Hi, I'd like us to do a salt water fuel cell robot kit for science shops and school clubs. It's a posable figure with a fan in its chest, sold with its own storage box. The point is that a child of eight or over pours in salt water, wires the circuit and feels a draught on the hand, with no battery anywhere. Plan on 30,000 kits a year. They sell at about 25 dollars, so parts, assembly and our share of tooling have to stay near 6 dollars.

Electrically it's 1.2 V, giving the fan about 30 mW, and it should run four hours on one refill. The child has to wire it, switch it, change the refill and take the figure off its base without tools. The body should tilt at least 25 degrees each way to aim the draught, the arms should pose, and everything must stay where it's put. Kids are rough: a 15 N shove on the head at the end of the tilt mustn't break anything. Standing straight with arms down it has to fit a 180 x 125 mm shelf space, and never be taller than 250 mm. Keep it under 300 g dry. The box must also store a 90 mm dropper and the spare refills, kept apart. It has to pass EN 71 and ASTM F963. I want later kits to use the same box and base without new tools for those.

We're a normal toy company. We have our own moulding presses, toolroom and assembly tables, and prototype printers. Outside we can call on people for die casting, thermoforming, presswork, turned parts, springs and wire, rubber, laser cutting, wood, printing, die-cut sheet goods and plating, plus the usual catalogue houses for motors, switches and fasteners.

**Design reasoning**

**What 30 mW can do**

One cell gives 1.2 V, and 1.2 V x 25 mA is the 30 mW asked for. So the motor has to start on very little. I take a size 300 solar motor, 24.4 mm across, wound to run from 0.4 V. Motor and cell resist with about 3.5 and 3.3 ohms, so at 25 mA there is 1.2 - 0.025 x 6.8 = 1.03 V left to turn it. At 4.2 mN·m per ampere that is about 245 rad/s, or 2,300 rpm. Stalled, it draws 1.2 / 6.8 = 0.18 A and makes about 0.7 mN·m. I estimate the fan's own demand at 0.02 mN·m, so it goes straight on the 2 mm shaft. A gear pair would add pieces and friction and gain nothing. A second cell in parallel would sag less, but it would double the electrodes in every kit and every refill, which the 6 dollars can't carry.

The fan is 60 mm across with 32 mm of pitch. At 38 turns a second it can move air at no more than 0.032 x 38 = 1.2 m/s, which a hand should feel. I weigh a grille in front. Stalled, a blade tip pushes with 0.7 mN·m / 30 mm, about 0.02 N, so a finger simply stops it. The front stays open, inside a ring 26 mm deep. The fan is PP: its bore has three flats, 1.9 mm across, that bite the shaft, and PP takes that standing strain better than ABS.

**The lid is the base**

A separate baseboard would be one more large moulding, and would have to be stored in the box as well. Instead the lid's top is a pegboard: 7 mm holes in columns 27 mm apart and rows 20 mm apart, with slots between them for leads, and 4.5 mm holes along both ends. Later kits plug into the same grid. The box is 160 x 110 x 80 mm. A divider splits the tub into two bays about 75 x 102 mm, so the dropper lies in one and the refills, in a small resealable bag, in the other.

The figure stands half a column left of the middle. That puts both feet, whose pegs are 54 mm apart across the figure, on columns, and frees the right side for the tank and switch. Centred, the feet would miss the holes. The feet, tank, switch and carrier have sprung pegs that catch by 0.35 mm behind a 45° ramp. I estimate that each 7 mm peg lets go at 12 N.

**Joints that stay put**

The body tilts on two hip pins, 30° each way. Torso, motor, fan and arms weigh about 70 g, so at full tilt they ask 0.7 N x 53 mm x sin 30° = 19 mN·m with the arms overhead, and about 8 more when tilted back, because the motor hangs behind the hips. Plain interference between peg and socket is the cheap way to hold that. But a fit of 0.08 mm with 0.05 mm of moulding scatter varies from 0.03 to 0.13, and the grip with it. I use silicone O-rings of 1 mm cord in a 0.8 mm gap. The same scatter changes a squeeze of 0.2 mm by a quarter at most. Each ring holds an estimated 40 mN·m, and four at the hips hold 160. It takes 160 / 91 = 1.8 N at the head to move it.

Shoulders and elbows have one ring each. A whole arm held straight out asks about 0.08 N x 35 mm = 3 mN·m of its 40, and the elbow less. Their pegs snap in on two fingers 9 mm long, which bend once by 1.5 x 1.6 x 0.35 / 81, about 1%, and then stand free. The ring makes the friction, so creep in the snap doesn't matter.

For the 15 N shove, a key on each hip pin meets the end of a sector in the leg. The head is 91 mm above the hip: 15 x 91 / 2 = 680 N·mm a side. At a 5 mm lever, over 1.5 x 5.5 mm of key, that is 17 MPa. If moulding scatter lets one key meet first, it takes up to 33 MPa, still under ABS's yield of about 40. With the box held down, the feet come off the deck first: 2 x 12 N x (47.5 + 7.5) mm / 131 mm is about 10 N. I keep that as a fuse. The full 15 N only arises when a child holds the legs.

**Keeping brine where it belongs**

The tank holds 12 to 15 ml, between two ledges in its wall. Electrodes fixed in the cap would be simpler, but then every refill means unlatching the wet cap. So a cassette hangs at a slant through the cap and draws out of it, with its two leads still on. It stacks an air cathode, 1 mm felt and a magnesium plate. The felt's tongue dips in by 2.7 mm at the lower ledge, and the air slots stay 2.9 mm above the upper one. The plates' tabs cross an open window on the way to their clips, so brine can't creep straight up the plastic behind them. A funnel takes the water and lets hydrogen out.

Four hours at 25 mA is 0.1 Ah. The plate weighs 0.24 g, and at 2.2 Ah/g magnesium holds 0.53 Ah, so even heavy self-corrosion leaves room.

**Wiring by fingers**

Screw terminals need a tool, and plugs need a pair of contacts on every lead. Three tapered springs do it instead: bend one aside and the bare end goes between its coils. One stands in the deck and two in a clear carrier behind the legs. Six 26 AWG leads make one series loop from cathode through switch and motor to anode. One motor lead has a slack loop behind the hips; the other swings out behind the left arm. A bought slide switch with 4 mm of travel is also the stop. There is no board.

**Twenty moulds**

At 30,000 a year, moulding suits every plastic piece. A thermoformed tub would save tooling, but it can't give a crisp 0.6 mm catch or a thin solid divider. The tub is PP, the cheapest resin for the largest piece. The cassette's clamp is PP too, for its hooks. Apart from the fan, the rest is ABS, which shrinks less and keeps the peg pitch true. The 300 g limit makes nearly everything an open shell with walls of mostly 1.2 to 1.6 mm, drafted about 1°. The price aim also makes one forearm serve both sides. Legs, feet and upper arms need a mould for each hand. The clips are stamped phosphor bronze, the springs are coiled, and the felt is die-cut.

**Putting it together**

We solder the leads to motor, switch and clips. The motor goes in behind the torso with two M2 x 4 screws from the front, then the fan and the rear cover. Rings, legs, feet and arms follow. Carrier, springs, tank, cassette, switch and figure go onto the lid, and the lid snaps on the tub. For a new plate, the child draws the cassette, frees its clamp with a thumbnail and slides the old plate down out of its clip.

**Against the brief**

- Shelf space: met, 160 x 110 mm upright with arms down. Tilted forward, or with arms forward, it overhangs the front.
- Height: met, 224 mm, and 238 with arms overhead.
- Mass: about 250 g dry by estimate; to be weighed.
- Tilt: met, 30° each way. Tilted right back, though, the right forearm hits the tank's cap if it hangs straight below the shoulder. That is still to be cured, by a stop in the right shoulder or another place for the tank.
- Poses that stay: the margins are wide, but ring friction is to be tested.
- 1.2 V, 30 mW and a draught that can be felt: to be tested with a real cell.
- Four hours: the plate has the capacity; to be tested.
- 15 N shove: the key stays under yield by the sum, even alone; the path through leg, ankle and foot is to be tested.
- Tool-free use: wiring, switching, refills and unplugging need none. The figure's four pegs can resist with 48 N in a straight pull, so it must be rocked off. To be tried with children.
- Dropper and spares: met, with a 102 mm bay and a second one. The space above the divider is open, so loose refills would mix with the dropper if the box is turned over. Their resealable bag keeps them apart even then. Like the dropper and the spares themselves, it is not in the model below.
- Later kits: met by the grid.
- EN 71 and ASTM F963: to be tested.
- 6 dollars: not costed; parts, assembly and the tooling share must be added up before moulds are cut. One cell, direct drive, the PP tub and the shared forearm serve it; twenty moulds work against it.

Three weak spots stay open: an open funnel that spills if the box is knocked over, leads in the open that a child can snag, and a light box that tips at about 2.45 N x 47.5 / 224 = 0.5 N on the head. The funnel needs a vented plug, and the leads need clips. Setting the hips takes 1.8 N. Even on a foot as deep as the shelf, 125 mm, the kit would have to weigh 1.8 N x 224 / 62.5 = 6.5 N, or about 660 g, to stand that, so the box needs a steadying hand; I have yet to ask you whether that will do.

design.py (build123d, millimetres) builds the pieces and their assembly, and ends with product, the parts list, where each made piece names the folder of its shop programs. Its other words: bodies: what moves as one, the first standing still; joins: how the copies of a body hold; joints: a tree, each at 0 in the pose drawn; holds_by: the pair that keeps a setting, or hand, or load; flexible: thin and springy; stops: copies that meet at the end of a range; cables: drawn only; order: each copy with the way it comes from, and how far; show: about six seconds of the product at work; set: formed after fitting; yearly: how many are made in a year; spec: the ratings, loads, sizes and flows of such a product; drives: what moves each axis. Part 1 of 2:

FILE: design.py
"""Salt water fuel cell fan robot: a posable figure with a fan in its chest, plugged into the lid of its own box."""

import functools
import math

from build123d import *


# Moulding practice
DRAFT = 1
FINE_DRAFT = 0.6  # ribs, cores and grooves
TIGHT, PLAY = 0.08, 0.2  # a pressed peg over its socket, a free one under it
GRIP = 2.8  # pegs and sockets are straight so far, and drafted beyond
LEAD = 0.4  # lead-in of pegs and sockets
PEG_D, PEG_CORE_D, SOCKET_D = 7, 4.2, 9.6  # one size for all joints and for the deck
# A deck peg catches by 0.35 behind a ramp of 45 degrees, and lets go at about 12 N.
FINGER_T, FINGER_SHARE, BEAD, BEAD_L, BEAD_RAMP = 1.35, 0.55, 0.45, 1.6, 45  # the share is of the hole, across a finger
RING_BORE, RING_CORD, RING_GAP = 7, 1, 0.8  # friction rings, squeezed by a fifth between journal and gland: each presses with 15 N and holds about 40 mN m
WALL, THIN_WALL, INNER_R = 1.5, 1.3, 0.5

# Pivots of shoulders and elbows: the fingers bend by 1.1% once, as they pass the lip, and then stand free
PIVOT_FINGER_L, PIVOT_FINGER_W, PIVOT_SLIT, PIVOT_CORE_D = 9, 3.2, 3.8, 3.4
PIVOT_BEAD_D, PIVOT_LIP_D, PIVOT_LIP_L, PIVOT_GLAND_L, END_PLAY = 6.8, 6.1, 1.2, 1.7, 0.15
COLLAR_D = 10.8

# Tub
TUB_L, TUB_W, TUB_H, TUB_R, TUB_FOOT_R, TUB_DRAFT = 158.8, 108.8, 54, 7.5, 5.5, 1.7
NECK_STEP, NECK_WALL, TUB_FLOOR = 1.35, 1.2, 1.4  # the neck stands inside the lid
DIVIDER_T, DIVIDER_H = 2, 46
GATE_SPOT_D, GATE_SPOT_ANGLE, GATE_PAD_D = 5, 118, 7  # the sprue's stub is spotted off below the face that the tub stands on; a pad inside keeps the wall
CATCH_L, CATCH_OUT, CATCH_LAND = 13, 0.9, 0.5  # it catches by 0.6 on a ramp of 45 degrees: 10 to 20 N in the finger recess lift the lid

# Lid
LID_L, LID_W, LID_R, LID_WALL = 160, 110, 7.5, 1.6
LID_Z, EAVE_Z, DECK_Z = 48, 73, 80
EAVE_SLOPE = 42
COLUMN_PITCH, ROW_PITCH, SLOT_L = 27, 10, 19
COLLAR_H, SPRING_SEAT_H = 7, 4.5  # depths of a peg hole and a spring hole
SIDE_HOLE_X, SIDE_HOLE_D = 59, 4.5
SPRING_HOLE_X, SPRING_LEDGE_D = 30, 4.4
EDGE_SLOT_X, EDGE_SLOT_YS, EDGE_SLOT_L, EDGE_SLOT_W = 69, (-30, -18, 18, 30), 5, 6
SEAM_X, SEAM_L, SEAM_W, SEAM_DEEP = 64, 90.5, 1.2, 0.4
DIMPLE_D = 2.5
GROOVE_XS, GROOVE_W, GROOVE_Z, GROOVE_DEEP = (-40, -28.5, 28.5, 40), 6, 65.5, 0.5
RECESS_Z0, RECESS_Z1, RECESS_W0, RECESS_W1, RECESS_R, RECESS_Y = 55.2, 74.3, 24, 28.5, 3, 53.5
RECESS_LEAN = 7  # its floor leans in, and leaves a ledge of 3.4 under the hood to lift by
HOOD_W, HOOD_Z = 31, 75.5
WINDOW_L, WINDOW_Z = 14, 50.6

# Skeleton of the figure
FIGURE_X, HIP_Y = -COLUMN_PITCH / 2, -14
HIP_Z, FAN_Z, SHOULDER_Z = 132.5, 182, 184.5
ANKLE_Y, ANKLE_Z = -3, 92.5
UPPER_ARM_L, ARM_CRANK = 34, 13  # the elbow lies so far below and before the shoulder
LEG_X, FOOT_X, ARM_X, FOREARM_X = 18.8, 13, 40, 40.6  # inner faces, from the figure's middle
HIP_SWING, ELBOW_SWING = 30, 25  # each way
LEFT, RIGHT = -1, 1
SHOULDER_POSE = {LEFT: -8, RIGHT: 15}
ELBOW_POSE = {LEFT: 22, RIGHT: 15}

# Torso
RING_R, RING_FLAT, RING_WALL, RING_DEEP, PLATE_T = 38.8, 36.5, 2.2, 26, 1.8
AXIS_DEEP = 8  # hips and shoulders lie so far behind the rim
WINDOW_R, WINDOW_CORNER, SEAT_R = 30.3, 6.5, 12.3
SPOKE_ANGLE, SPOKE_W0, SPOKE_W1 = 90, 5.8, 8
SEAT_RIBS, SEAT_RIB_W, SEAT_RIB_H, SEAT_RIM_W = 12, 1, 0.7, 1.4
LUG_ANGLE, LUG_W, LUG_R0, LUG_R1, LUG_DEEP, LUG_PROUD, EYE_D = 22, 17, 35.2, 42, 12, 1.5, 6.2
BROW_R, BROW_W, BROW_T, BROW_H = 31.8, 12.5, 1, 1.5
GUSSET = ((34.6, -16.5), (30.3, -36))
GUSSET_R, GUSSET_DEEP, BOSS_AT, BOSS_D, BOSS_H = 2.5, 10, (26.6, -30.8), 8, 1.2
PAD_X, PAD_SPANS, PAD_DEEP = 39, ((9.2, 14.4), (-17.5, -6)), 14
POST_R, POST_D, PILOT_D, PIN_L = 14.7, 4.8, 1.76, 5  # cradle of the motor, with pilot holes for 2.2 screws

# Pelvis
PELVIS_W, PELVIS_DROP, PELVIS_R, PELVIS_DEEP = 20.5, 9, 1.5, 16
NAVEL_D, NAVEL_H, NAVEL_BORE_D, NAVEL_DIMPLE_D = 8, 0.8, 5, 2.4
HIP_PIN_D, HIP_PEG_L, HIP_RINGS, GLAND_L = 8.5, 8, 2, 2.7
KEY_R, KEY_W, KEY_L = 5.7, 3, 5.5
RING_RAMP, RING_RAMP_L = 20, 1.2  # degrees and length: it leads the rings from the key's room into their gland

# Leg and foot: outlines are (y, z) of the standing figure
LEG_W, BARREL_R0, BARREL_R1, HIP_CAP_D, HIP_CAP_H = 18.4, 7.5, 5.9, 10.6, 1.9
BARREL_L = 19.5
BARREL_DROP = 6.3  # the thigh's hollow ends so far below the hip, and leaves the wall that bears the key's stop
TENON_Y0, TENON_Y1 = -17, 5
THIGH = ((-19, 131), (-22.5, 118.5), (TENON_Y0, 104.5), (TENON_Y0, 97), (-8, 85), (TENON_Y1, 85), (TENON_Y1, 105), (2.5, 117), (-9, 131))
THIGH_PANEL = ((-16, 124), (-19, 118), (-14.5, 106.5), (1.5, 106.5), (-0.5, 116), (-7, 124))
KNEE_GROOVES = (116.5, 113, 109.7, 106.5)
ANKLE_PEG_L = 7
FOOT_W, FOOT_EDGE_R, ANKLE_D, ANKLE_H = 25.8, 1.6, 19, 3.8
FOOT = ((-30, 80), (30, 80), (30, 85), (11, 103), (-23, 103), (-27, 99), (-30, 86))
TOE_GROOVES = (83.5, 88, 92, 96.5)

# Arm
PAULDRON_W, PAULDRON_TOP, PAULDRON_DROP = 24, 12.2, 8.5
PAULDRON_CROWN = ((-9, 12.8), (2.5, 9.4), (12.8, 4.2))  # (height over the shoulder, thickness)
PAULDRON_EDGE_R, PAULDRON_LIP, PAULDRON_LIP_H = 3.5, 0.4, 1.5
ARM_W, ARM_T, ARM_NECK_T, ARM_NECK_L, ARM_EDGE_R = 15, 13, 10.2, 18, 2
FOREARM_D, FOREARM_T = 32, 14.2
FOREARM_RIBS, RIB_PITCH, RIB_W, RIB_OUT, RIB_L = 7, 27, 4.4, 1, 11  # the pitch in degrees
DOME_D, DOME_FLAT_R, DOME_H, DOME_EDGE_H = 26, 5, 3.6, 1.8
WELL_D = 11.4  # the forearm's collar reaches so wide a well in the upper arm

# Fan: heights from the motor's front face
HUB_D, HUB_Z0, HUB_Z1, HUB_WALL, HUB_EDGE_R = 12.6, 5, 15.5, 1.2, 2
NOSE_D, NOSE_H, STEM_D, STEM_Z, STEM_CORE_D = 5.7, 1.5, 4.6, 2.4, 1.5
BORE_D, BORE_FLATS_D = 2.06, 1.9  # three flats in the bore bite the shaft
BLADES, BLADE_T, BLADE_PITCH, BLADE_Z = 3, 1.15, 32, 7.3  # pitch in mm a turn, height on the x axis
BLADE = ((5.4, -0.8), (13, -3.5), (21, -5), (27, -1.5), (28.6, 7), (26, 15), (21, 21.3), (14.3, 23.8), (9, 21.3), (5.6, 15), (4.2, 8.5), (2.6, 4.8))

# Solar motor, size 300: the screws stand a third of a turn apart on a circle of 16; their thread is taken as M2
MOTOR_D, MOTOR_L, MOTOR_CAP_L, MOTOR_TAG_L, MOTOR_TAG_X = 24.4, 12.3, 2.5, 2.5, 8
MOTOR_BOSS_D, MOTOR_BOSS_H, SHAFT_D, SHAFT_L = 6, 1.2, 2, 8
MOTOR_SCREW_R, MOTOR_THREAD_L, SCREW_D, SCREW_L, SCREW_HEAD_D, SCREW_HEAD_H = 8, 3, 2, 4, 4, 1.6
SCREW_ANGLES = (210, 330)
COVER_D, COVER_H, COVER_ARM_W, LEAD_NOTCH_W = 22, 4.6, 5.8, 2
TAPPING_D, TAPPING_L, TAPPING_HEAD_D, TAPPING_HEAD_H = 2.2, 6.5, 4.2, 1.8

# Tank and cap: heights from the deck
TANK_AT, TANK_L, TANK_W, TANK_R, TANK_H, TANK_FLOOR_Z = (46, 30), 31, 30, 3, 51, 10
NUB_Z, NUB_W, NUB_H, NUB_OUT = 43.5, 3, 1.8, 0.6
CAP_T, CAP_LIP_H, LOOP_W, LOOP_T, LOOP_GAP, LOOP_BAR = 1.3, 3, 6.4, 1.3, 3.7, 1.7
FUNNEL_Y, FUNNEL_L, FUNNEL_W, FUNNEL_H, FUNNEL_RIM, FUNNEL_SLOPE = 9, 14, 9.6, 3, 1, 20  # takes the brine, lets air in and hydrogen out
SLOT_CHAMFER = 0.8
# The brine is filled to between two ledges in the tank's side, 12 and 15 ml: the wick dips in by 2.7 at the lower, the air slots stay 2.9 above the upper.
LEVEL_MARKS, MARK_T = ((29, 10), (33, 18)), 0.5  # (height, width)

# Cell cassette: heights from the top of the cap
CELL_X, CELL_W, CELL_L, CELL_SLANT = 3.5, 20, 27, 15
HEAD_W, HEAD_H, HEAD_EYE_X, HEAD_EYE_D, CELL_SKIN = 25, 3.6, 10.4, 1.6, 1.3
WICK_X, WICK_W, WICK_Y = -2.2, 5, -26
PACK_W, PACK_Y0, PACK_Y1 = 17.4, -21.4, -6.6
ELECTRODE_T, FELT_T, FELT_SQUEEZE, FELT_MARGIN = 0.5, 1, 0.2, 0.9
TAB_X, TAB_W, TAB_Y = 4, 5.6, 0.5
HOOK_Y, HOOK_T, HOOK_W, BARB_W, HOOK_OUT, HOOK_WINDOW = -14, 0.85, 7, 3, 0.45, 1
STOP_X, STOP_L = 6.3, 2.4
RAIL_X, RAIL_H, RAIL_Y0, RAIL_RAMP_L = 6.7, 1.3, -25, 4
AIR_SLOT_YS, AIR_SLOT_L, AIR_SLOT_W = (-9, -12.2, -15.4), 11, 2
CONTACT_T, CONTACT_W, CONTACT_TAIL_W, CONTACT_TOP, CONTACT_EYE_D, CONTACT_EYE_Y = 0.3, 6.4, 2.6, 7, 1.2, 5.6
CONTACT_Y0, FORK_Y, FOLD_Y, JAW_W = -2.9, 0.4, 2.6, 1.4
JAW_BEND_R, JAW_SLOPE, FLARE, FLARE_L = 0.6, 10, 30, 0.8
JAW_PRELOAD = 3.7  # degrees: a tab opens the jaws by 0.3, and they press it on the contact's own pad with 2.5 N
STUD_Y, STUD_D, STUD_HOLE_D, STAKE_D, STAKE_H = 2.1, 1.5, 1.6, 2.8, 0.65

# Slide switch SPDT 12.7 x 6.9 and its housing: heights from the deck
SWITCH_L, SWITCH_W, SWITCH_H, SWITCH_TRAVEL, SWITCH_PIN_PITCH = 12.7, 6.9, 8, 4, 4.7
LEVER_L, LEVER_W, LEVER_H = 4, 3, 4
HOUSING_Y, HOUSING_W, HOUSING_L, HOUSING_R, HOUSING_SEAM, HOUSING_H = -15, 14, 30, 1.8, 8.5, 17.5
HOUSING_POST_AT, HOUSING_POST_D, HOUSING_PIN_D = (2.2, 10.2), 4.6, 2.5
RIB_T, LEAD_NOTCH_H = 1, 3.8
HOUSING_NUB_Z = 2.6
KNOB_W, KNOB_L, KNOB_TOP = 6.4, 7.4, 22.7
KNOB_FLANGE_W, KNOB_FLANGE_T = 9, 1  # captive under the cover

# Terminal carrier and spring terminals
CARRIER_AT, CARRIER_L, CARRIER_W, CARRIER_H, CARRIER_R = (-20, 40), 88, 14, 30, 2
CARRIER_RIM_H, CARRIER_RIM_OUT = 4, 0.4
CARRIER_RIB_X, SLIT_W, SLIT_Z = -37, 3.4, 6.5
BAY_L = 24  # behind each leg the walls are cut down to the socket, so that the spring stands free for the fingers
SPRING_WIRE, SPRING_D, SPRING_TIP_D, SPRING_COILS, SPRING_SEAT_COILS = 0.6, 7.2, 4.6, 24, 7
LEAD_D = 1.4  # 26 AWG in PVC

# Worked out
OVER_NECK_Z = TUB_H + PLAY / 2
GATE_SPOT_H = GATE_SPOT_D / 2 / math.tan(math.radians(GATE_SPOT_ANGLE / 2))
TORSO_Y = HIP_Y - AXIS_DEEP
MOTOR_Y = TORSO_Y + RING_DEEP
PLATE_Z = RING_DEEP - PLATE_T
SHOULDER_END = RING_FLAT - RING_WALL - AXIS_DEEP * math.tan(math.radians(DRAFT))  # where the shoulder's bore opens into the shroud
ARM_SPREAD = math.degrees(math.atan2(UPPER_ARM_L, ARM_CRANK))  # between the arm's two edges at the elbow
ELBOW_IN_ARM = (-ARM_CRANK, -UPPER_ARM_L)
HIP_GLAND = KEY_L + RING_RAMP_L  # from a leg's inner face to the pin's shoulder, where the rings begin
PIVOT_L = GRIP + PIVOT_FINGER_L  # from a pivot's root to its beads
PIVOT_NECK = PIVOT_L - 2 * PIVOT_LIP_L  # to its neck
RING_SEAT = END_PLAY + (LEAD + PIVOT_GLAND_L) / 2  # and to its friction ring
SHOULDER_ROOT = SHOULDER_END - END_PLAY + PIVOT_L - ARM_X  # the roots, from the upper arm's inner face
ELBOW_ROOT = FOREARM_X + FOREARM_T + DOME_H + END_PLAY - PIVOT_L - ARM_X
DECK_PEG_L = COLLAR_H + 0.05
PACK_T = 2 * ELECTRODE_T + FELT_T - FELT_SQUEEZE
TRAY_T = CELL_SKIN + PACK_T
HEAD_T = TRAY_T + CELL_SKIN
CELL_T = RAIL_H + HEAD_T
ANODE_Z, CATHODE_Z = TRAY_T - ELECTRODE_T, CELL_SKIN
CARRIER_SEAT = THIN_WALL + SPRING_SEAT_H
KNOB_Z = HOUSING_H - THIN_WALL - PLAY - KNOB_FLANGE_T
SWITCH_Z = KNOB_Z - SWITCH_H
SPRING_PITCH = SPRING_WIRE + 0.02
COLUMNS = [(k - 1.5) * COLUMN_PITCH for k in range(4)]
PEG_HOLES = [(x, k * 2 * ROW_PITCH) for x in COLUMNS for k in range(-2, 3)]
SLOTS = [(x, (2 * k + 1) * ROW_PITCH) for x in COLUMNS for k in range(-2, 2)]
SIDE_HOLES = [(s * SIDE_HOLE_X, k * ROW_PITCH) for s in (-1, 1) for k in range(-4, 5)]
SPRING_HOLES = [(s * SPRING_HOLE_X, t * 4 * ROW_PITCH) for s in (-1, 1) for t in (-1, 1)]
FOOT_PEGS = [(s * 2 * ROW_PITCH - ANKLE_Y, DECK_Z - ANKLE_Z) for s in (-1, 1)]
FOOT_PEG_Z = COLUMN_PITCH - FOOT_X
TANK_PEGS = [(COLUMNS[3] - TANK_AT[0], s * ROW_PITCH) for s in (-1, 1)]
CARRIER_PEGS = [(COLUMNS[k] - CARRIER_AT[0], 0) for k in (0, 2)]  # a spring stands over each, 54 from the other pole
HOUSING_PEGS = [(0, s * ROW_PITCH / 2) for s in (-1, 1)]
HOUSING_POSTS = [(s * HOUSING_POST_AT[0], s * HOUSING_POST_AT[1]) for s in (-1, 1)]


def tan(degrees):
    return math.tan(math.radians(degrees))


def polar(radius, degrees):
    return radius * math.cos(math.radians(degrees)), radius * math.sin(math.radians(degrees))


# Outlines and features that many pieces share


def disc(diameter, at=(0, 0)):
    with BuildSketch() as outline:
        with Locations(at):
            Circle(diameter / 2)
    return outline.sketch


def panel(length, width, radius=0, at=(0, 0)):
    with BuildSketch() as outline:
        with Locations(at):
            RectangleRounded(length, width, radius) if radius else Rectangle(length, width)
    return outline.sketch


def oblong(length, width, at=(0, 0)):
    with BuildSketch() as outline:
        with Locations(at):
            SlotOverall(length, width)
    return outline.sketch


def figure(corners, radius=0, inset=0):
    """A polygon, drawn in by inset, with its corners rounded."""
    with BuildSketch() as outline:
        Polygon(*corners, align=None)
        if inset:
            offset(amount=-inset, kind=Kind.INTERSECTION)
        if radius:
            fillet(outline.vertices(), radius)
    return outline.sketch


def drafted(outline, start, end, lean=DRAFT, edge=0):
    """The outline extruded from z = start to z = end, its sides leaning in; edge rounds the far rim."""
    base = Plane((0, 0, start), z_dir=(0, 0, end - start))
    with BuildPart() as prism:
        extrude(outline.moved(Location((0, 0, start))), abs(end - start), dir=base.z_dir)
        if lean:
            draft([face for face in prism.faces() if abs(face.normal_at().Z) < 0.5], base, lean)
        if edge:
            fillet(prism.faces().sort_by(Axis(base.origin, base.z_dir))[-1].edges(), edge)
    return prism.part


def turned(profile):
    """A body of revolution about z, through (radius, z) corners."""
    with BuildPart() as body:
        with BuildSketch(Plane.XZ):
            Polygon(*profile, align=None)
        revolve(axis=Axis.Z)
    return body.part


def peg(diameter, root, tip):
    """A plain peg: straight where it grips, then drafted, with a lead-in at its tip."""
    r, way, length = diameter / 2, math.copysign(1, tip - root), abs(tip - root) - LEAD
    slim = r - max(length - GRIP, 0) * tan(DRAFT)
    side = [(r, 0), *[(r, GRIP)] * (length > GRIP), (slim, length), (slim - 0.7 * LEAD, length + LEAD)]
    return turned([(0, root), *[(x, root + way * z) for x, z in side], (0, tip)])


def socket(diameter, mouth, floor, grip=GRIP):
    """The room of a socket: a lead-in, straight where it grips, then drafted."""
    r, way, depth = diameter / 2, math.copysign(1, floor - mouth), abs(floor - mouth)
    side = [(r + 0.6 * LEAD, 0), (r, LEAD), *[(r, grip)] * (depth > grip), (r - max(depth - grip, 0) * tan(DRAFT), depth)]
    return turned([(0, mouth), *[(x, mouth + way * z) for x, z in side], (0, floor)])


def core_hole(diameter, mouth, floor):
    return drafted(disc(diameter), mouth, floor, FINE_DRAFT)


def snap_slit(hole, length):
    """The room between a snap peg's fingers, drafted both along the peg and across it."""
    far, tip = hole, abs(length) + BEAD_L + 1
    root_half = (hole - PLAY) / 2 - FINGER_T + far * tan(FINE_DRAFT)
    corners = [(s * (root_half + z * tan(FINE_DRAFT)), math.copysign(1, length) * z) for s, z in ((1, -1), (1, tip), (-1, tip), (-1, -1))]
    with BuildPart() as slit:
        with Locations(Plane.YZ.location):
            add([drafted(figure(corners), s * far, 0, FINE_DRAFT) for s in (-1, 1)])
    return slit.part


def snap_peg(hole, length):
    """Two sprung fingers at +y and -y, from z = 0; their beads catch at z = length, behind the end of an open socket."""
    r, way, reach = (hole - PLAY) / 2, math.copysign(1, length), abs(length)
    neck = r - (reach - GRIP) * tan(DRAFT)
    crest = reach + (BEAD - PLAY / 2) / tan(BEAD_RAMP)
    side = [(0, 0), (r, 0), (r, GRIP), (neck, crest - BEAD / tan(BEAD_RAMP)), (neck + BEAD, crest), (neck + BEAD, crest + 0.3), (neck - 0.1, reach + BEAD_L), (0, reach + BEAD_L)]
    with BuildPart() as fingers:
        add(turned([(x, way * z) for x, z in side]))
        add(snap_slit(hole, length), mode=Mode.SUBTRACT)
        Box(FINGER_SHARE * hole, 2 * hole, 3 * reach, mode=Mode.INTERSECT)
    return fingers.part


def pivot_slit():
    """The room between a pivot's fingers, with round corners at their roots."""
    half, top = PIVOT_SLIT / 2, PIVOT_L + BEAD_L + 1
    wide = half + (top - GRIP) * tan(FINE_DRAFT)
    with BuildPart() as slit:
        with BuildSketch(Plane.YZ):
            Polygon((-half, GRIP), (half, GRIP), (wide, top), (-wide, top), align=None)
            fillet(vertices().group_by(Axis.Y)[0], INNER_R)
        extrude(amount=PEG_D, both=True)
    return slit.part


def pivot_peg():
    """From z = 0: a stiff journal for the friction ring, then two long fingers at +y and -y, whose square beads catch behind the socket's lip."""
    r, neck, bead, tip = RING_BORE / 2, (PIVOT_LIP_D - PLAY) / 2, PIVOT_BEAD_D / 2, PIVOT_L + BEAD_L
    shank = r - (PIVOT_NECK - GRIP) * tan(FINE_DRAFT)
    side = [(r, 0), (r, GRIP), (shank, PIVOT_NECK), (neck, PIVOT_NECK + shank - neck), (neck, PIVOT_L), (bead, PIVOT_L), (bead, PIVOT_L + LEAD), (neck - 0.1, tip)]
    with BuildPart() as pivot:
        add(turned([(0, 0), *side, (0, tip)]))
        add(drafted(panel(PIVOT_FINGER_W, 2 * PEG_D), 0, tip, FINE_DRAFT), mode=Mode.INTERSECT)
        add(pivot_slit(), mode=Mode.SUBTRACT)
        add(peg(RING_BORE, 0, GRIP))
    return pivot.part


def pivot_socket():
    """The room of a pivot whose root is at z = 0: the ring's gland, the bore, the lip."""
    gland, bore, lip = RING_BORE / 2 + RING_GAP, (RING_BORE + PLAY) / 2, PIVOT_LIP_D / 2
    gland_end, lip_start = END_PLAY + PIVOT_GLAND_L, PIVOT_L - END_PLAY - PIVOT_LIP_L
    side = [(gland + 0.6 * LEAD, END_PLAY), (gland, END_PLAY + LEAD), (gland, gland_end), (bore, gland_end),
            (bore - PIVOT_FINGER_L * tan(FINE_DRAFT), lip_start - 2 * LEAD), (lip, lip_start), (lip, PIVOT_L)]
    return turned([(0, END_PLAY), *side, (0, PIVOT_L)])


def grooves(corners, heights, length):
    """Half-round cutters that run along z across an outline's front, which the corners give from the top down."""
    cutters = []
    for (x0, y0), (x1, y1) in zip(corners, corners[1:]):
        for y in heights:
            if y1 < y <= y0:
                x = x0 + (x1 - x0) * (y - y0) / (y1 - y0)
                cutters.append(drafted(disc(1.2 + 2 * length * tan(1.2), (x - 0.2, y)), length, 0, 1.2))
    return cutters


def mirrored(part):
    with BuildPart() as other_hand:
        add(part)
        mirror(about=Plane.YZ, mode=Mode.REPLACE)
    return other_hand.part


def barb(width, height, out):
    """A catch on a wall that faces -y through the origin: square underneath, a ramp above."""
    with BuildPart() as catch:
        with BuildSketch(Plane.YZ):
            Polygon((0.5, 0), (-out, 0), (-out + 0.02, 0.5), (0.1, height), (0.5, height), align=None)
        extrude(amount=width / 2, both=True)
    return catch.part


def loop_window(face, drop):
    """The window of a latch loop, open upward."""
    return drafted(panel(LOOP_GAP, LOOP_T + 1.2, 0, (0, -face - LOOP_T / 2 - 0.4)), CAP_T, -drop - PLAY, FINE_DRAFT)


def latch_loop(face, drop):
    """Hangs from z = 0 before a wall at y = -face, whose nub lies drop below."""
    middle = -face - 0.05 - LOOP_T / 2
    with BuildPart() as loop:
        add(drafted(panel(LOOP_W, LOOP_T + 1.2, 0, (0, middle + 0.6)), 0, CAP_T, 3))
        add(drafted(panel(LOOP_W, LOOP_T, 0, (0, middle)), 0, -drop - PLAY - LOOP_BAR, FINE_DRAFT))
        add(loop_window(face, drop), mode=Mode.SUBTRACT)
    return loop.part


def make_friction_ring():
    with BuildPart() as ring:
        Torus((RING_BORE + RING_CORD) / 2, RING_CORD / 2)
    return ring.part


QUARTER = Rotation(0, 0, 90)
LEFT_AND_RIGHT = [QUARTER, Rotation(0, 0, -90)]
FRONT_AND_BACK = [Rotation(0, 0, 0), Rotation(0, 0, 180)]
SIDEWAYS = [Rotation(0, 90, 0), Rotation(0, -90, 0)]  # turn z into +x and -x


# The box


def tub_outline(inset, radius=TUB_R):
    return panel(TUB_L - 2 * inset, TUB_W - 2 * inset, radius)


def tub_room(wider=0):
    inset = NECK_STEP + NECK_WALL - wider
    return drafted(tub_outline(inset, TUB_R - NECK_WALL + wider), TUB_H, TUB_FLOOR - wider, FINE_DRAFT, TUB_FOOT_R - TUB_FLOOR + wider)


def lid_catch():
    """On the neck's front. The lower edge of the lid's window rides over a ramp both ways, and the lid's skirt bows out."""
    neck = TUB_W / 2 - NECK_STEP
    crest = WINDOW_Z + PLAY / 2 + (neck + CATCH_OUT) - (LID_W / 2 - LID_WALL)
    with BuildPart() as catch:
        with BuildSketch(Plane.YZ), Locations((-neck, crest)):
            Polygon((0.5, -CATCH_OUT - 0.5), (-CATCH_OUT, 0), (-CATCH_OUT, CATCH_LAND), (0.5, TUB_H - crest), align=None)
        extrude(amount=CATCH_L / 2, both=True)
    return catch.part


def gate_spot():
    return turned([(0, 0), (GATE_SPOT_D / 2, 0), (0, GATE_SPOT_H)])


def make_tub():
    with BuildPart() as tub:
        add(drafted(tub_outline(0), LID_Z, 0, TUB_DRAFT, TUB_FOOT_R))
        add(drafted(tub_outline(NECK_STEP), LID_Z, TUB_H, FINE_DRAFT))
        with BuildPart(mode=Mode.SUBTRACT):
            add(tub_room())
            add(drafted(panel(DIVIDER_T, TUB_W), 0, DIVIDER_H, FINE_DRAFT), mode=Mode.SUBTRACT)
        with Locations(*FRONT_AND_BACK):
            add(lid_catch())
        add(drafted(disc(GATE_PAD_D), TUB_FLOOR, TUB_FLOOR + GATE_SPOT_H, GATE_SPOT_ANGLE / 2))
        add(gate_spot(), mode=Mode.SUBTRACT)
    return tub.part


def lid_form(inset):
    """The lid's outside, or a surface that lies inset within it."""
    eave = EAVE_Z - 0.4 * inset
    lean = (eave - LID_Z) * tan(DRAFT)
    with BuildPart() as form:
        add(drafted(panel(LID_L - 2 * inset, LID_W - 2 * inset, LID_R), LID_Z, eave))
        add(drafted(panel(LID_L - 2 * (inset + lean), LID_W - 2 * (inset + lean), LID_R - lean), eave, DECK_Z - inset, EAVE_SLOPE))
    return form.part


def latch_openings(reach):
    """Finger recess and catch window of the lid's front, from reach outside its middle inward."""
    recess = figure([(-RECESS_W0 / 2, RECESS_Z0), (RECESS_W0 / 2, RECESS_Z0), (RECESS_W1 / 2, RECESS_Z1), (-RECESS_W1 / 2, RECESS_Z1)])
    with BuildSketch() as outline:
        add(recess)
        fillet(outline.vertices().group_by(Axis.Y)[0], RECESS_R)
    with BuildPart() as scoop:
        add(Plane.XZ.location * drafted(outline.sketch, reach, LID_W / 4, 0))
        split(bisect_by=Plane((0, -RECESS_Y, RECESS_Z0), z_dir=(0, -1, tan(RECESS_LEAN))))
    with BuildPart() as window:  # it opens into the recess, whose floor stands on the tub's neck
        for top, depth in ((OVER_NECK_Z, LID_W / 2 - LID_WALL - 0.4), (RECESS_Z0, RECESS_Y)):
            add(drafted(panel(WINDOW_L, top - WINDOW_Z, 0, (0, (top + WINDOW_Z) / 2)), reach, depth, 0))
        fillet(window.edges().filter_by(Axis.Z).group_by(Axis.Y)[0], INNER_R)
    return [scoop.part, Plane.XZ.location * window.part]


def lid_grooves(half):
    """Four shallow grooves over the eave of a side that lies half from the middle, turned to the front."""
    with BuildPart() as cutters:
        for x in GROOVE_XS:
            with BuildSketch(Plane.XZ.offset(half + 1)) as outline:
                Polygon((x - GROOVE_W / 2, GROOVE_Z), (x + GROOVE_W / 2, GROOVE_Z), (x + GROOVE_W / 2 + 0.3, DECK_Z + 1), (x - GROOVE_W / 2 - 0.3, DECK_Z + 1), align=None)
                fillet(outline.vertices().group_by(Axis.Y)[0], GROOVE_W / 2 - 0.4)
            extrude(amount=-10)
        with Locations((0, GROOVE_DEEP + LID_W / 2 - half, 0)):
            add(lid_form(0), mode=Mode.SUBTRACT)
    return cutters.part


def make_lid():
    under, seat = DECK_Z - COLLAR_H, DECK_Z - SPRING_SEAT_H
    recess_back = LID_WALL - RECESS_Y + (DECK_Z - RECESS_Z0) * tan(RECESS_LEAN)
    with BuildPart() as lid:
        add(lid_form(0))
        with BuildPart():  # hoods over the finger recesses
            add(drafted(panel(LID_L, LID_W, LID_R), LID_Z, HOOD_Z))
            add(drafted(panel(HOOD_W + 0.2, LID_W + 10), EAVE_Z - 3, HOOD_Z), mode=Mode.INTERSECT)
        with BuildPart(mode=Mode.SUBTRACT):  # the room inside, less what hangs into it
            add(lid_form(LID_WALL))
            with Locations(*FRONT_AND_BACK):
                add(drafted(panel(HOOD_W + 2.5, 20, 3.5, (0, recess_back - 10)), DECK_Z, OVER_NECK_Z, RECESS_LEAN), mode=Mode.SUBTRACT)
            with Locations(*PEG_HOLES):
                add(drafted(disc(SOCKET_D), DECK_Z, under), mode=Mode.SUBTRACT)
            with Locations(*SPRING_HOLES):
                add(drafted(disc(SOCKET_D - 0.2), DECK_Z, seat - THIN_WALL), mode=Mode.SUBTRACT)
            with Locations(*SIDE_HOLES):
                add(drafted(disc(SIDE_HOLE_D + 2.6), DECK_Z, under), mode=Mode.SUBTRACT)
        with Locations(*FRONT_AND_BACK):  # the back like the front
            add([*latch_openings(LID_W), lid_grooves(LID_W / 2)], mode=Mode.SUBTRACT)
        with Locations(*LEFT_AND_RIGHT):
            add(lid_grooves(LID_L / 2), mode=Mode.SUBTRACT)
        with Locations(*PEG_HOLES):
            add(socket(PEG_D, DECK_Z, under), mode=Mode.SUBTRACT)
        with Locations(*SPRING_HOLES):
            add([socket(PEG_D, DECK_Z, seat), core_hole(SPRING_LEDGE_D, seat, seat - 2)], mode=Mode.SUBTRACT)
        with Locations(*SIDE_HOLES):
            add(socket(SIDE_HOLE_D, DECK_Z, under), mode=Mode.SUBTRACT)
        with Locations(*SLOTS):
            add(drafted(oblong(SLOT_L, PEG_D), DECK_Z, seat), mode=Mode.SUBTRACT)
        with Locations(*[(s * EDGE_SLOT_X, y) for s in (-1, 1) for y in EDGE_SLOT_YS]):
            add(drafted(panel(EDGE_SLOT_L, EDGE_SLOT_W, 1), DECK_Z, DECK_Z - LID_WALL), mode=Mode.SUBTRACT)
        with GridLocations(2 * SEAM_X, 0, 2, 1):
            add(drafted(panel(SEAM_W, SEAM_L), DECK_Z, DECK_Z - SEAM_DEEP, 10), mode=Mode.SUBTRACT)
        with GridLocations(2 * EDGE_SLOT_X, 8 * ROW_PITCH, 2, 2):
            add(drafted(disc(DIMPLE_D), DECK_Z, DECK_Z - SEAM_DEEP, 10), mode=Mode.SUBTRACT)
    return lid.part


# The torso and what it carries: x across, y up, z from the front rearward


def ring_outline(inset):
    with BuildSketch() as outline:
        Circle(RING_R - inset)
        Rectangle(2 * (RING_FLAT - inset), 3 * RING_R, mode=Mode.INTERSECT)
    return outline.sketch


def shroud_room(inset):
    """The room round the fan, with the ring's wall taken as inset thick."""
    return drafted(ring_outline(inset), 0, RING_DEEP - PLATE_T * inset / RING_WALL)


def fan_windows():
    with BuildSketch() as windows:
        Circle(WINDOW_R)
        Circle(SEAT_R, mode=Mode.SUBTRACT)
        with PolarLocations(0, 3, SPOKE_ANGLE):
            Polygon((SEAT_R - 2, -SPOKE_W0 / 2), (WINDOW_R + 1, -SPOKE_W1 / 2), (WINDOW_R + 1, SPOKE_W1 / 2), (SEAT_R - 2, SPOKE_W0 / 2), align=None, mode=Mode.SUBTRACT)
        fillet([v for v in windows.vertices() if math.hypot(v.X, v.Y) > WINDOW_R - 1], WINDOW_CORNER)
    return windows.sketch


def ear_pocket(outline, depth, floor=WALL, radius=0.7):
    """The pocket that cores an ear of the ring from behind: its outline, less the ring, with round corners."""
    with BuildSketch() as pocket:
        add(outline)
        Circle(RING_R - depth * tan(DRAFT) + 0.1, mode=Mode.SUBTRACT)
        offset(amount=-radius, kind=Kind.INTERSECTION)
        offset(amount=radius)
    return [drafted(face, depth, floor, FINE_DRAFT) for face in pocket.faces()]


def pelvis_outline(inset, top):
    """About the hip axis, up to the height top."""
    return panel(PELVIS_W - 2 * inset, top + PELVIS_DROP - inset, max(PELVIS_R - inset, 0.5), (0, (top - PELVIS_DROP + inset) / 2))


def hip_pin():
    """Along z from the figure's middle: the pin that shows, with its key, then the peg that carries the rings."""
    end = LEG_X + HIP_GLAND
    with BuildPart() as pin:
        add(drafted(disc(HIP_PIN_D), PELVIS_W / 2 - WALL / 2, end, FINE_DRAFT))
        add(drafted(panel(KEY_R, KEY_W, 0, (-KEY_R / 2, 0)), LEG_X, LEG_X + KEY_L, FINE_DRAFT))
        add(peg(RING_BORE, end, end + HIP_PEG_L))
        add(core_hole(PEG_CORE_D + 0.4, end + HIP_PEG_L, PELVIS_W / 2), mode=Mode.SUBTRACT)
    return pin.part


def pelvis():
    """About the hip axis, open at the back."""
    waist = FAN_Z - HIP_Z - RING_R + 4
    with BuildPart() as box:
        add(drafted(pelvis_outline(0, waist), 0, PELVIS_DEEP))
        add(drafted(disc(NAVEL_D), 0, -NAVEL_H, 20))
        with BuildPart(mode=Mode.SUBTRACT):
            add(drafted(pelvis_outline(WALL, waist + 2), PELVIS_DEEP, WALL))
            with GridLocations(0, HIP_PIN_D - THIN_WALL, 1, 2):  # ribs tie the two pins together
                add(drafted(panel(PELVIS_W, THIN_WALL + 0.2), 0, AXIS_DEEP + HIP_PIN_D / 2, FINE_DRAFT), mode=Mode.SUBTRACT)
            add(drafted(disc(NAVEL_D), 0, AXIS_DEEP), mode=Mode.SUBTRACT)
        add([core_hole(NAVEL_BORE_D, AXIS_DEEP, WALL), drafted(disc(NAVEL_DIMPLE_D), -NAVEL_H, -0.2, 30)], mode=Mode.SUBTRACT)
        pin = Location((0, 0, AXIS_DEEP)) * SIDEWAYS[0] * hip_pin()
        add([pin, mirrored(pin)])
    return box.part


LUGS = [Rotation(0, 0, s * LUG_ANGLE) for s in (-1, 1)]
POSTS = [polar(POST_R, SPOKE_ANGLE + 120 * k) for k in range(3)]
SCREWS = [polar(MOTOR_SCREW_R, angle) for angle in SCREW_ANGLES]
HIP_IN_TORSO = (0, HIP_Z - FAN_Z)
SHOULDER_IN_TORSO = (0, SHOULDER_Z - FAN_Z, AXIS_DEEP)


def make_torso():
    lug_middle, lug_h = (0, (LUG_R0 + LUG_R1) / 2), LUG_R1 - LUG_R0
    gusset = [(-x, y) for x, y in GUSSET] + list(GUSSET[::-1])
    with BuildPart() as torso:
        # ears round the ring, each cored from behind
        add(drafted(figure(gusset, GUSSET_R), 0, GUSSET_DEEP))
        add(ear_pocket(figure(gusset, GUSSET_R - THIN_WALL, THIN_WALL), GUSSET_DEEP), mode=Mode.SUBTRACT)
        with Locations(*LUGS):
            add(drafted(panel(LUG_W, lug_h, 1.5, lug_middle), 0, LUG_DEEP))
            add(ear_pocket(panel(LUG_W - 2 * THIN_WALL, lug_h - 2 * THIN_WALL, 0, lug_middle), LUG_DEEP, 0.4), mode=Mode.SUBTRACT)
        for low, high in PAD_SPANS:
            with BuildPart():
                add(drafted(panel(2 * PAD_X, high - low, 0, (0, (low + high) / 2)), 0, PAD_DEEP))
                add(drafted(panel(3 * PAD_X, high - low - 2 * WALL, 0, (0, (low + high) / 2)), PAD_DEEP, WALL, FINE_DRAFT), mode=Mode.SUBTRACT)
        with Locations(HIP_IN_TORSO):
            add(pelvis())
        # the ring and its back plate
        add(drafted(ring_outline(0), 0, RING_DEEP))
        with Locations(SHOULDER_IN_TORSO), Locations(*SIDEWAYS):
            add(drafted(disc(COLLAR_D), RING_FLAT - 1, ARM_X + SHOULDER_ROOT - END_PLAY, FINE_DRAFT))  # reaches into the arm
            with Locations(Location((0, 0, ARM_X + SHOULDER_ROOT), (0, 180, 0))):
                add(pivot_socket(), mode=Mode.SUBTRACT)
        with BuildPart(mode=Mode.SUBTRACT):
            add(shroud_room(RING_WALL))
            with Locations(*LUGS):
                add(drafted(panel(LUG_W + 4, 6, 0, (0, LUG_R0 + 3 - RING_DEEP * tan(FINE_DRAFT))), RING_DEEP, 0, FINE_DRAFT), mode=Mode.SUBTRACT)
                with BuildPart(Location((0, 0, 0)), mode=Mode.PRIVATE) as brow:
                    add(drafted(panel(BROW_W, 8, 1.6, (0, BROW_R + 4)), PLATE_Z, PLATE_Z - BROW_H))
                    add(drafted(panel(BROW_W - 2 * BROW_T, 8, 0.7, (0, BROW_R + BROW_T + 4)), PLATE_Z - BROW_H, PLATE_Z), mode=Mode.SUBTRACT)
                add(brow.part, mode=Mode.SUBTRACT)
        # what stands proud of the rim
        with Locations(*LUGS):
            add(drafted(panel(LUG_W, lug_h, 1.5, lug_middle), 0, -LUG_PROUD, 3))
            add(drafted(disc(EYE_D, lug_middle), -LUG_PROUD, -LUG_PROUD - 0.8, 20))
        with Locations(*[(s * BOSS_AT[0], BOSS_AT[1]) for s in (-1, 1)]):
            add(drafted(disc(BOSS_D), 0, -BOSS_H, 10, 0.6))
        # ribbed seat of the motor
        with BuildSketch(Plane.XY.offset(PLATE_Z)):
            Circle(SEAT_R)
            Circle(SEAT_R - SEAT_RIM_W, mode=Mode.SUBTRACT)
            for angle in range(0, 360, 360 // SEAT_RIBS):
                if angle not in SCREW_ANGLES:
                    with Locations(polar(MOTOR_SCREW_R, angle)):
                        Rectangle(2 * (SEAT_R - MOTOR_SCREW_R) - 2, SEAT_RIB_W, rotation=angle)
        extrude(amount=-SEAT_RIB_H)
        with Locations(*POSTS):
            add(drafted(disc(POST_D), RING_DEEP, RING_DEEP + MOTOR_L, FINE_DRAFT))
            add(socket(PILOT_D, RING_DEEP + MOTOR_L, RING_DEEP + 2, grip=TAPPING_L), mode=Mode.SUBTRACT)
        with BuildSketch(Plane.XY.offset(RING_DEEP)):
            add(fan_windows())
            Circle(MOTOR_BOSS_D / 2 + 0.05)
            with Locations(*SCREWS):
                Circle(SCREW_D / 2 + 0.1)
        extrude(amount=-PLATE_T, mode=Mode.SUBTRACT)
    return torso.part


def make_motor_cover():
    """Not in sight from the front: it guards the solder tags and leads the wires out."""
    with BuildPart() as cover:
        add(drafted(disc(COVER_D), 0, COVER_H, edge=1.5))
        with PolarLocations(0, 3, SPOKE_ANGLE):
            add(drafted(oblong(POST_R + COVER_ARM_W, COVER_ARM_W, (POST_R / 2, 0)), 0, WALL))
        add(drafted(disc(COVER_D - 2 * THIN_WALL), 0, COVER_H - THIN_WALL), mode=Mode.SUBTRACT)
        add(drafted(panel(COVER_D + 4, LEAD_NOTCH_W), 0, MOTOR_TAG_L + 0.2, 3), mode=Mode.SUBTRACT)
        with Locations(POSTS[0]):
            add(peg(PILOT_D - PLAY, 0, -GRIP))
        with Locations(*POSTS[1:]):
            add(core_hole(TAPPING_D + PLAY, 0, WALL), mode=Mode.SUBTRACT)
    return cover.part


def blade_sheet(below, above):
    """A piece of the blades' screw surface, wider than one blade, from below to above its middle."""
    with BuildPart() as sheet:
        for angle in range(-20, 81, 20):
            height = BLADE_Z + BLADE_PITCH * angle / 360
            with BuildSketch(Plane.XZ.rotated((0, 0, angle))):
                Polygon((3, height - below), (WINDOW_R + 3, height - below), (WINDOW_R + 3, height + above), (3, height + above), align=None)
        loft()
    return sheet.part


def make_fan():
    with BuildPart() as blade:
        with BuildSketch():
            with BuildLine():
                Spline(*BLADE)
                Line(BLADE[-1], BLADE[0])
            make_face()
        extrude(amount=HUB_Z1)
        add(blade_sheet(BLADE_T / 2, BLADE_T / 2), mode=Mode.INTERSECT)
    with BuildPart() as fan:
        add(drafted(disc(HUB_D), HUB_Z0, HUB_Z1, edge=HUB_EDGE_R))
        add(drafted(disc(NOSE_D), HUB_Z1, HUB_Z1 + NOSE_H, 5, 0.8))
        with PolarLocations(0, BLADES):
            add(blade.part)
        add(drafted(disc(HUB_D - 2 * HUB_WALL), HUB_Z0, HUB_Z1 - HUB_WALL, edge=HUB_EDGE_R - HUB_WALL), mode=Mode.SUBTRACT)
        add(drafted(disc(STEM_D), HUB_Z1 - 0.5, STEM_Z, FINE_DRAFT))
        with BuildPart(mode=Mode.SUBTRACT):  # grips the standard 2 mm motor shaft
            with BuildSketch(Plane.XY.offset(STEM_Z)):
                RegularPolygon(BORE_FLATS_D / 2, 3, major_radius=False)
                Circle(BORE_D / 2, mode=Mode.INTERSECT)
            extrude(amount=SHAFT_L - STEM_Z)
            add(drafted(disc(BORE_D + LEAD), STEM_Z, STEM_Z + 2 * LEAD, 22))
        add(core_hole(STEM_CORE_D, SHAFT_L, HUB_Z1), mode=Mode.SUBTRACT)
    return fan.part


MOTOR_THREADS = [polar(MOTOR_SCREW_R, SPOKE_ANGLE + 120 * k) for k in range(3)]
HANGING = (Align.CENTER, Align.CENTER, Align.MAX)
STANDING = (Align.CENTER, Align.CENTER, Align.MIN)


def make_motor():
    with BuildPart() as motor:
        Cylinder(MOTOR_D / 2, MOTOR_L - MOTOR_CAP_L, align=HANGING)
        fillet(motor.faces().sort_by(Axis.Z)[-1].edges(), 0.9)  # the can is drawn from sheet
        Cylinder(MOTOR_D / 2 - 0.5, MOTOR_L, align=HANGING)  # end cap with the brushes
        Cylinder(MOTOR_BOSS_D / 2, MOTOR_BOSS_H, align=STANDING)  # front bush
        Cylinder(SHAFT_D / 2 + 0.02, 2 * MOTOR_BOSS_H + 2, mode=Mode.SUBTRACT)
        with Locations((0, 0, -MOTOR_L)):
            Cylinder(MOTOR_BOSS_D / 2, MOTOR_TAG_L / 2, align=HANGING)  # rear bush
            with GridLocations(2 * MOTOR_TAG_X, 0, 2, 1):
                Box(0.4, 2.4, MOTOR_TAG_L, align=HANGING)  # solder tags
        with Locations(*MOTOR_THREADS):
            Cylinder(SCREW_D / 2, MOTOR_THREAD_L, align=HANGING, mode=Mode.SUBTRACT)
    return motor.part


def make_motor_shaft():
    with BuildPart() as shaft:
        with Locations((0, 0, SHAFT_L)):
            Cylinder(SHAFT_D / 2, SHAFT_L + MOTOR_BOSS_H + 0.9, align=HANGING)
        chamfer(shaft.edges().group_by(Axis.Z)[-1], 0.2)
    return shaft.part


def pan_screw(diameter, length, head_d, head_h):
    with BuildPart() as screw:
        Cylinder(head_d / 2, head_h, align=STANDING)
        fillet(screw.edges().group_by(Axis.Z)[-1], 0.9)
        Cylinder(diameter / 2, length, align=HANGING)
        with Locations((0, 0, head_h)), PolarLocations(0, 2, 0, 180):
            Box(2.1, 0.5, 1, align=HANGING, mode=Mode.SUBTRACT)  # cross recess
    return screw.part


def make_motor_screw():
    return pan_screw(SCREW_D, SCREW_L, SCREW_HEAD_D, SCREW_HEAD_H)


def make_cover_screw():
    return pan_screw(TAPPING_D, TAPPING_L, TAPPING_HEAD_D, TAPPING_HEAD_H)


# The limbs, drawn for the right side: x rearward, y up, z outward from the open inner face


def about(corners, y, z):
    return [(a - y, b - z) for a, b in corners]


def key_sector():
    """What the hip pin's key, which points rearward, sweeps."""
    upper = [tuple(Vector(x, KEY_W / 2).rotate(Axis.Z, HIP_SWING))[:2] for x in (0, KEY_R + 2)]
    with BuildSketch() as sector:
        Polygon(*[(x, -y) for x, y in upper], (2 * KEY_R, 0), *upper[::-1], align=None)
        Circle(math.hypot(KEY_R, KEY_W / 2) + PLAY, mode=Mode.INTERSECT)  # clear of the key's corners
    return sector.sketch


def hip_socket():
    """The room of the hip pin: a lead-in, the key's sector, a ramp in its floor, the gland of the rings, the bore of the peg."""
    gland, key_end, gland_start = RING_BORE / 2 + RING_GAP, KEY_L + PLAY / 2, HIP_GLAND + PLAY / 2
    mouth, gland_end = gland + (gland_start - LEAD) * tan(DRAFT), gland_start + GLAND_L
    with BuildPart() as room:
        add(drafted(disc(2 * (gland + RING_RAMP_L * tan(RING_RAMP))), key_end, gland_start, RING_RAMP))
        add(drafted(key_sector(), 0, gland_start, FINE_DRAFT), mode=Mode.INTERSECT)
        add(drafted(key_sector(), 0, key_end, FINE_DRAFT))
        add(turned([(0, 0), (mouth + 0.6 * LEAD, 0), (mouth, LEAD), (gland, gland_start), (gland, gland_end), (0, gland_end)]))
        add(socket(RING_BORE + PLAY, gland_end, BARREL_L))
    return room.part


def thigh_room(inset):
    with BuildPart() as room:
        add(drafted(figure(about(THIGH, HIP_Y, HIP_Z), 2.5 - inset, inset), 0, LEG_W - inset, edge=INNER_R))
        add(drafted(figure(about(THIGH_PANEL, HIP_Y, HIP_Z), 1.5, inset), LEG_W - inset, BARREL_L - inset, 20))
        add(drafted(panel(4 * BARREL_R0, 20, 0, (0, 10 - BARREL_DROP + WALL - inset)), LEG_W, 0), mode=Mode.SUBTRACT)
    return room.part


@functools.cache
def make_right_leg():
    thigh = about(THIGH, HIP_Y, HIP_Z)
    with BuildPart() as leg:
        add(drafted(figure(thigh, 2.5), 0, LEG_W, edge=1))
        add(drafted(figure(about(THIGH_PANEL, HIP_Y, HIP_Z), 1.5), LEG_W, BARREL_L, 20))
        add(turned([(0, 0), (BARREL_R0, 0), (BARREL_R1, BARREL_L), (0, BARREL_L)]))
        add(drafted(disc(HIP_CAP_D), BARREL_L, BARREL_L + HIP_CAP_H, 3, 0.8))
        add(thigh_room(WALL), mode=Mode.SUBTRACT)
        add(grooves(thigh[:3], [z - HIP_Z for z in KNEE_GROOVES], LEG_W), mode=Mode.SUBTRACT)
        add(hip_socket(), mode=Mode.SUBTRACT)
        with Locations((ANKLE_Y - HIP_Y, ANKLE_Z - HIP_Z)):
            add(drafted(disc(SOCKET_D), LEG_W - 1, LEG_W - ANKLE_PEG_L))
            add(socket(PEG_D, LEG_W, LEG_W - ANKLE_PEG_L), mode=Mode.SUBTRACT)
    return leg.part


def make_left_leg():
    return mirrored(make_right_leg())


def foot_room(inset):
    with BuildPart() as room:
        add(drafted(figure(about(FOOT, ANKLE_Y, ANKLE_Z), 2.5 - inset, inset), 0, FOOT_W - inset, edge=INNER_R))
        add(drafted(disc(ANKLE_D - 2 * inset), FOOT_W - 3, FOOT_W + ANKLE_H - inset))
    return room.part


def tenon_notch():
    """The gap in the foot's top that keys the leg."""
    width, top = TENON_Y1 - TENON_Y0 + 0.25, FOOT[3][1] - ANKLE_Z
    return drafted(panel(width, 6, 0, ((TENON_Y0 + TENON_Y1) / 2 - ANKLE_Y, top)), 0, FOOT_W - WALL, 0.75)


def sole_relief():
    """The sole between a deck peg and the foot's open face leans the other way, so that the mould can part on the peg's axis."""
    lean = FOOT_PEG_Z * tan(DRAFT)
    return drafted(panel(SOCKET_D + 2 * lean, 2 * COLLAR_H, 0, (0, lean - COLLAR_H)), 0, FOOT_PEG_Z)

@functools.cache
def make_right_foot():
    side = about(FOOT, ANKLE_Y, ANKLE_Z)
    leg_face = LEG_X + LEG_W - FOOT_X
    with BuildPart() as foot:
        add(drafted(figure(side, 2.5), 0, FOOT_W, edge=FOOT_EDGE_R))
        add(drafted(disc(ANKLE_D), FOOT_W - 3, FOOT_W + ANKLE_H, edge=FOOT_EDGE_R))
        add([foot_room(WALL), tenon_notch()], mode=Mode.SUBTRACT)
        add(grooves([*side[5:], side[0]], [z - ANKLE_Z for z in TOE_GROOVES], FOOT_W), mode=Mode.SUBTRACT)
        add(drafted(disc(SOCKET_D - 1), FOOT_W + ANKLE_H - 1, leg_face))
        add(peg(PEG_D + TIGHT, leg_face, leg_face - ANKLE_PEG_L))  # cannot back off: the deck holds the foot, the hip the leg
        add(core_hole(PEG_CORE_D + 0.3, leg_face - ANKLE_PEG_L, FOOT_W + ANKLE_H - WALL), mode=Mode.SUBTRACT)
        with Locations(*FOOT_PEGS):
            add(drafted(panel(SOCKET_D - 0.4, 1, 0, (0, 0.5)), 0, FOOT_PEG_Z, 0))
            add(sole_relief(), mode=Mode.SUBTRACT)
            with Locations(Location((0, WALL / 3, FOOT_PEG_Z), (90, 0, 90))):
                add(snap_peg(PEG_D, WALL / 3 + DECK_PEG_L))
    return foot.part


def make_left_foot():
    return mirrored(make_right_foot())


def pauldron(inset):
    """The shoulder plate's outside, or a surface that lies inset within it."""
    r, low = PAULDRON_W / 2 - inset, inset - PAULDRON_DROP
    with BuildSketch() as arch:
        with BuildLine():
            brow = PAULDRON_TOP - PAULDRON_W / 2
            Polyline((-r, brow), (-r, low), (r, low), (r, brow))
            ThreePointArc((r, brow), (0, brow + r), (-r, brow))
        make_face()
    crown = [(y, t - 1.06 * inset) for y, t in PAULDRON_CROWN]
    with BuildPart() as plate:
        with BuildSketch(Plane.YZ):
            with BuildLine():
                ThreePointArc(*crown)
                Polyline(crown[2], (crown[2][0], 0), (crown[0][0], 0), crown[0])
            make_face()
        extrude(amount=PAULDRON_W, both=True)
        add(drafted(arch.sketch, 0, ARM_T + 1, 2), mode=Mode.INTERSECT)
        top = max(plate.faces().filter_by(GeomType.CYLINDER), key=lambda face: face.area)
        fillet(top.edges().sort_by(Axis.Y)[1:], PAULDRON_EDGE_R - inset)
    return plate.part


def arm_outline(inset):
    """From the shoulder down, and forward to the elbow."""
    with BuildSketch() as outline:
        Polygon((0, 0), ELBOW_IN_ARM, (0, -UPPER_ARM_L), align=None)
        offset(amount=ARM_W / 2 - inset)
    return outline.sketch


def arm_form(inset):
    with BuildPart() as form:
        with BuildSketch(Plane.YZ):
            Polygon((-3, 0), (-3, ARM_NECK_T - inset), (-ARM_NECK_L, ARM_T - inset), (-2 * UPPER_ARM_L, ARM_T - inset), (-2 * UPPER_ARM_L, 0), align=None)
            fillet(vertices().sort_by_distance((-ARM_NECK_L, ARM_T))[0], 30 - inset)
        extrude(amount=ARM_W + ARM_CRANK, both=True)
        add(drafted(arm_outline(inset), 0, ARM_T + 1), mode=Mode.INTERSECT)
        crown = [e for e in form.edges() if e.bounding_box().min.Z > 5 and e.bounding_box().min.Y < -4 and (e.bounding_box().size.Y > 1 or e.center().Y < -UPPER_ARM_L)]
        fillet(crown, ARM_EDGE_R - inset)
        add(pauldron(inset))
    return form.part


def arm_pivots(side):
    """The shoulder's pivot points inward, the elbow's outward; the tips of that one show on the forearm's dome."""
    return [Location((0, 0, SHOULDER_ROOT), (0, 180, 90)), Location((-side * ARM_CRANK, -UPPER_ARM_L, ELBOW_ROOT))]


@functools.cache
def make_right_upper_arm():
    with BuildPart() as arm:
        add(arm_form(0))
        with BuildPart():  # the lip along the shoulder plate's lower edge
            add(pauldron(-PAULDRON_LIP))
            add(drafted(panel(2 * PAULDRON_W, 2 * PAULDRON_LIP_H, 0, (0, -PAULDRON_DROP)), 0, ARM_T + 1), mode=Mode.INTERSECT)
        with BuildPart(mode=Mode.SUBTRACT):
            add(arm_form(WALL))
            with BuildPart(mode=Mode.SUBTRACT):  # the post of the shoulder's pivot and the cup of the elbow's
                add(drafted(disc(COLLAR_D - 2 * LEAD), ARM_T, SHOULDER_ROOT))
                add(drafted(disc(WELL_D + 2 * WALL, ELBOW_IN_ARM), ARM_T, ELBOW_ROOT - WALL))
        add(drafted(disc(WELL_D, ELBOW_IN_ARM), ARM_T, ELBOW_ROOT, FINE_DRAFT), mode=Mode.SUBTRACT)
        with Locations(*arm_pivots(RIGHT)):
            add(pivot_peg())
        for place, depth in zip(arm_pivots(RIGHT), (GRIP, 0)):  # each is cored down to the wall behind it
            add(place * core_hole(PIVOT_CORE_D, GRIP + INNER_R, -depth), mode=Mode.SUBTRACT)
    return arm.part


def make_left_upper_arm():
    return mirrored(make_right_upper_arm())


def forearm_form(inset):
    r, top = DOME_D / 2 - inset, FOREARM_T - inset
    with BuildPart() as form:
        add(drafted(disc(FOREARM_D - 2 * inset), 0, top, edge=0.8 if inset == 0 else 0))
        with BuildSketch(Plane.XZ):
            with BuildLine():
                crown, brim = (DOME_FLAT_R, top + DOME_H), (r - 1.5, top + DOME_EDGE_H)
                Polyline(crown, (0, top + DOME_H), (0, top), (r, top), brim)
                TangentArc(crown, brim, tangent=(1, 0))
            make_face()
        revolve(axis=Axis.Z)
    return form.part


def elbow_notch():
    """What the upper arm sweeps in the forearm's rim."""
    edge = [Vector(ARM_W / 2, y) for y in (0, FOREARM_D)]
    rear = [tuple(p.rotate(Axis.Z, -ELBOW_SWING - ARM_SPREAD / 2))[:2] for p in edge]
    corners = [*rear, (0, FOREARM_D), *[(-x, y) for x, y in rear[::-1]]]
    return drafted(figure(corners, 0, (FOREARM_X - ARM_X) * tan(DRAFT)), 0, FOREARM_T - WALL)


def make_forearm():
    """The same on both sides."""
    root = ARM_X + ELBOW_ROOT - FOREARM_X
    with BuildPart() as forearm:
        add(forearm_form(0))
        with PolarLocations(FOREARM_D / 2, FOREARM_RIBS, 270 - RIB_PITCH * (FOREARM_RIBS - 1) / 2, RIB_PITCH * FOREARM_RIBS):
            add(drafted(panel(2 * RIB_OUT, RIB_W, 0.8), 0, RIB_L, edge=0.5))
        with BuildPart(mode=Mode.SUBTRACT):
            add([forearm_form(WALL), elbow_notch()])
            add(drafted(disc(COLLAR_D), FOREARM_T + DOME_H, root + END_PLAY, FINE_DRAFT), mode=Mode.SUBTRACT)
        with Locations((0, 0, root)):
            add(pivot_socket(), mode=Mode.SUBTRACT)
    return forearm.part


# The fuel cell


def tank_outline(inset, height):
    """The tank is widest at its nubs."""
    inset += abs(height - NUB_Z) * tan(DRAFT)
    return panel(TANK_L - 2 * inset, TANK_W - 2 * inset, TANK_R - inset)


def tank_room(inset):
    inset -= 2 * (TANK_H - NUB_Z) * tan(DRAFT)
    return drafted(tank_outline(inset, TANK_H), TANK_H, TANK_FLOOR_Z + inset + 0.2, edge=0.6)


def make_tank():
    with BuildPart() as tank:
        add(drafted(tank_outline(0, NUB_Z), NUB_Z, 0))
        add(drafted(tank_outline(0, NUB_Z), NUB_Z, TANK_H))
        with BuildPart(mode=Mode.SUBTRACT):
            add(tank_room(WALL))
            for steps, (height, width) in zip((2, 1), LEVEL_MARKS):
                face = TANK_L / 2 - WALL - steps * MARK_T - (NUB_Z - TANK_FLOOR_Z) * tan(DRAFT)
                add(drafted(panel(2 * WALL + 2, width, 0, (face + WALL + 1, 0)), TANK_FLOOR_Z, height), mode=Mode.SUBTRACT)
        with BuildPart(mode=Mode.SUBTRACT):  # the stand is hollow round its two pegs
            add(drafted(tank_outline(THIN_WALL, 0), 0, TANK_FLOOR_Z))
            for x, y in TANK_PEGS:
                add(drafted(panel(PEG_D + 1.4, 2 * PEG_D, 1.5, (x, y + math.copysign(PEG_D / 2 - 0.4, y))), TANK_FLOOR_Z, 0), mode=Mode.SUBTRACT)
        with Locations(*TANK_PEGS):
            add(core_hole(PEG_CORE_D, 0, TANK_FLOOR_Z), mode=Mode.SUBTRACT)
        with Locations(*TANK_PEGS), Locations(QUARTER):
            add(snap_peg(PEG_D, -DECK_PEG_L))
        with Locations(*FRONT_AND_BACK), Locations((0, -TANK_W / 2, NUB_Z)):
            add(barb(NUB_W, NUB_H, NUB_OUT))
    return tank.part
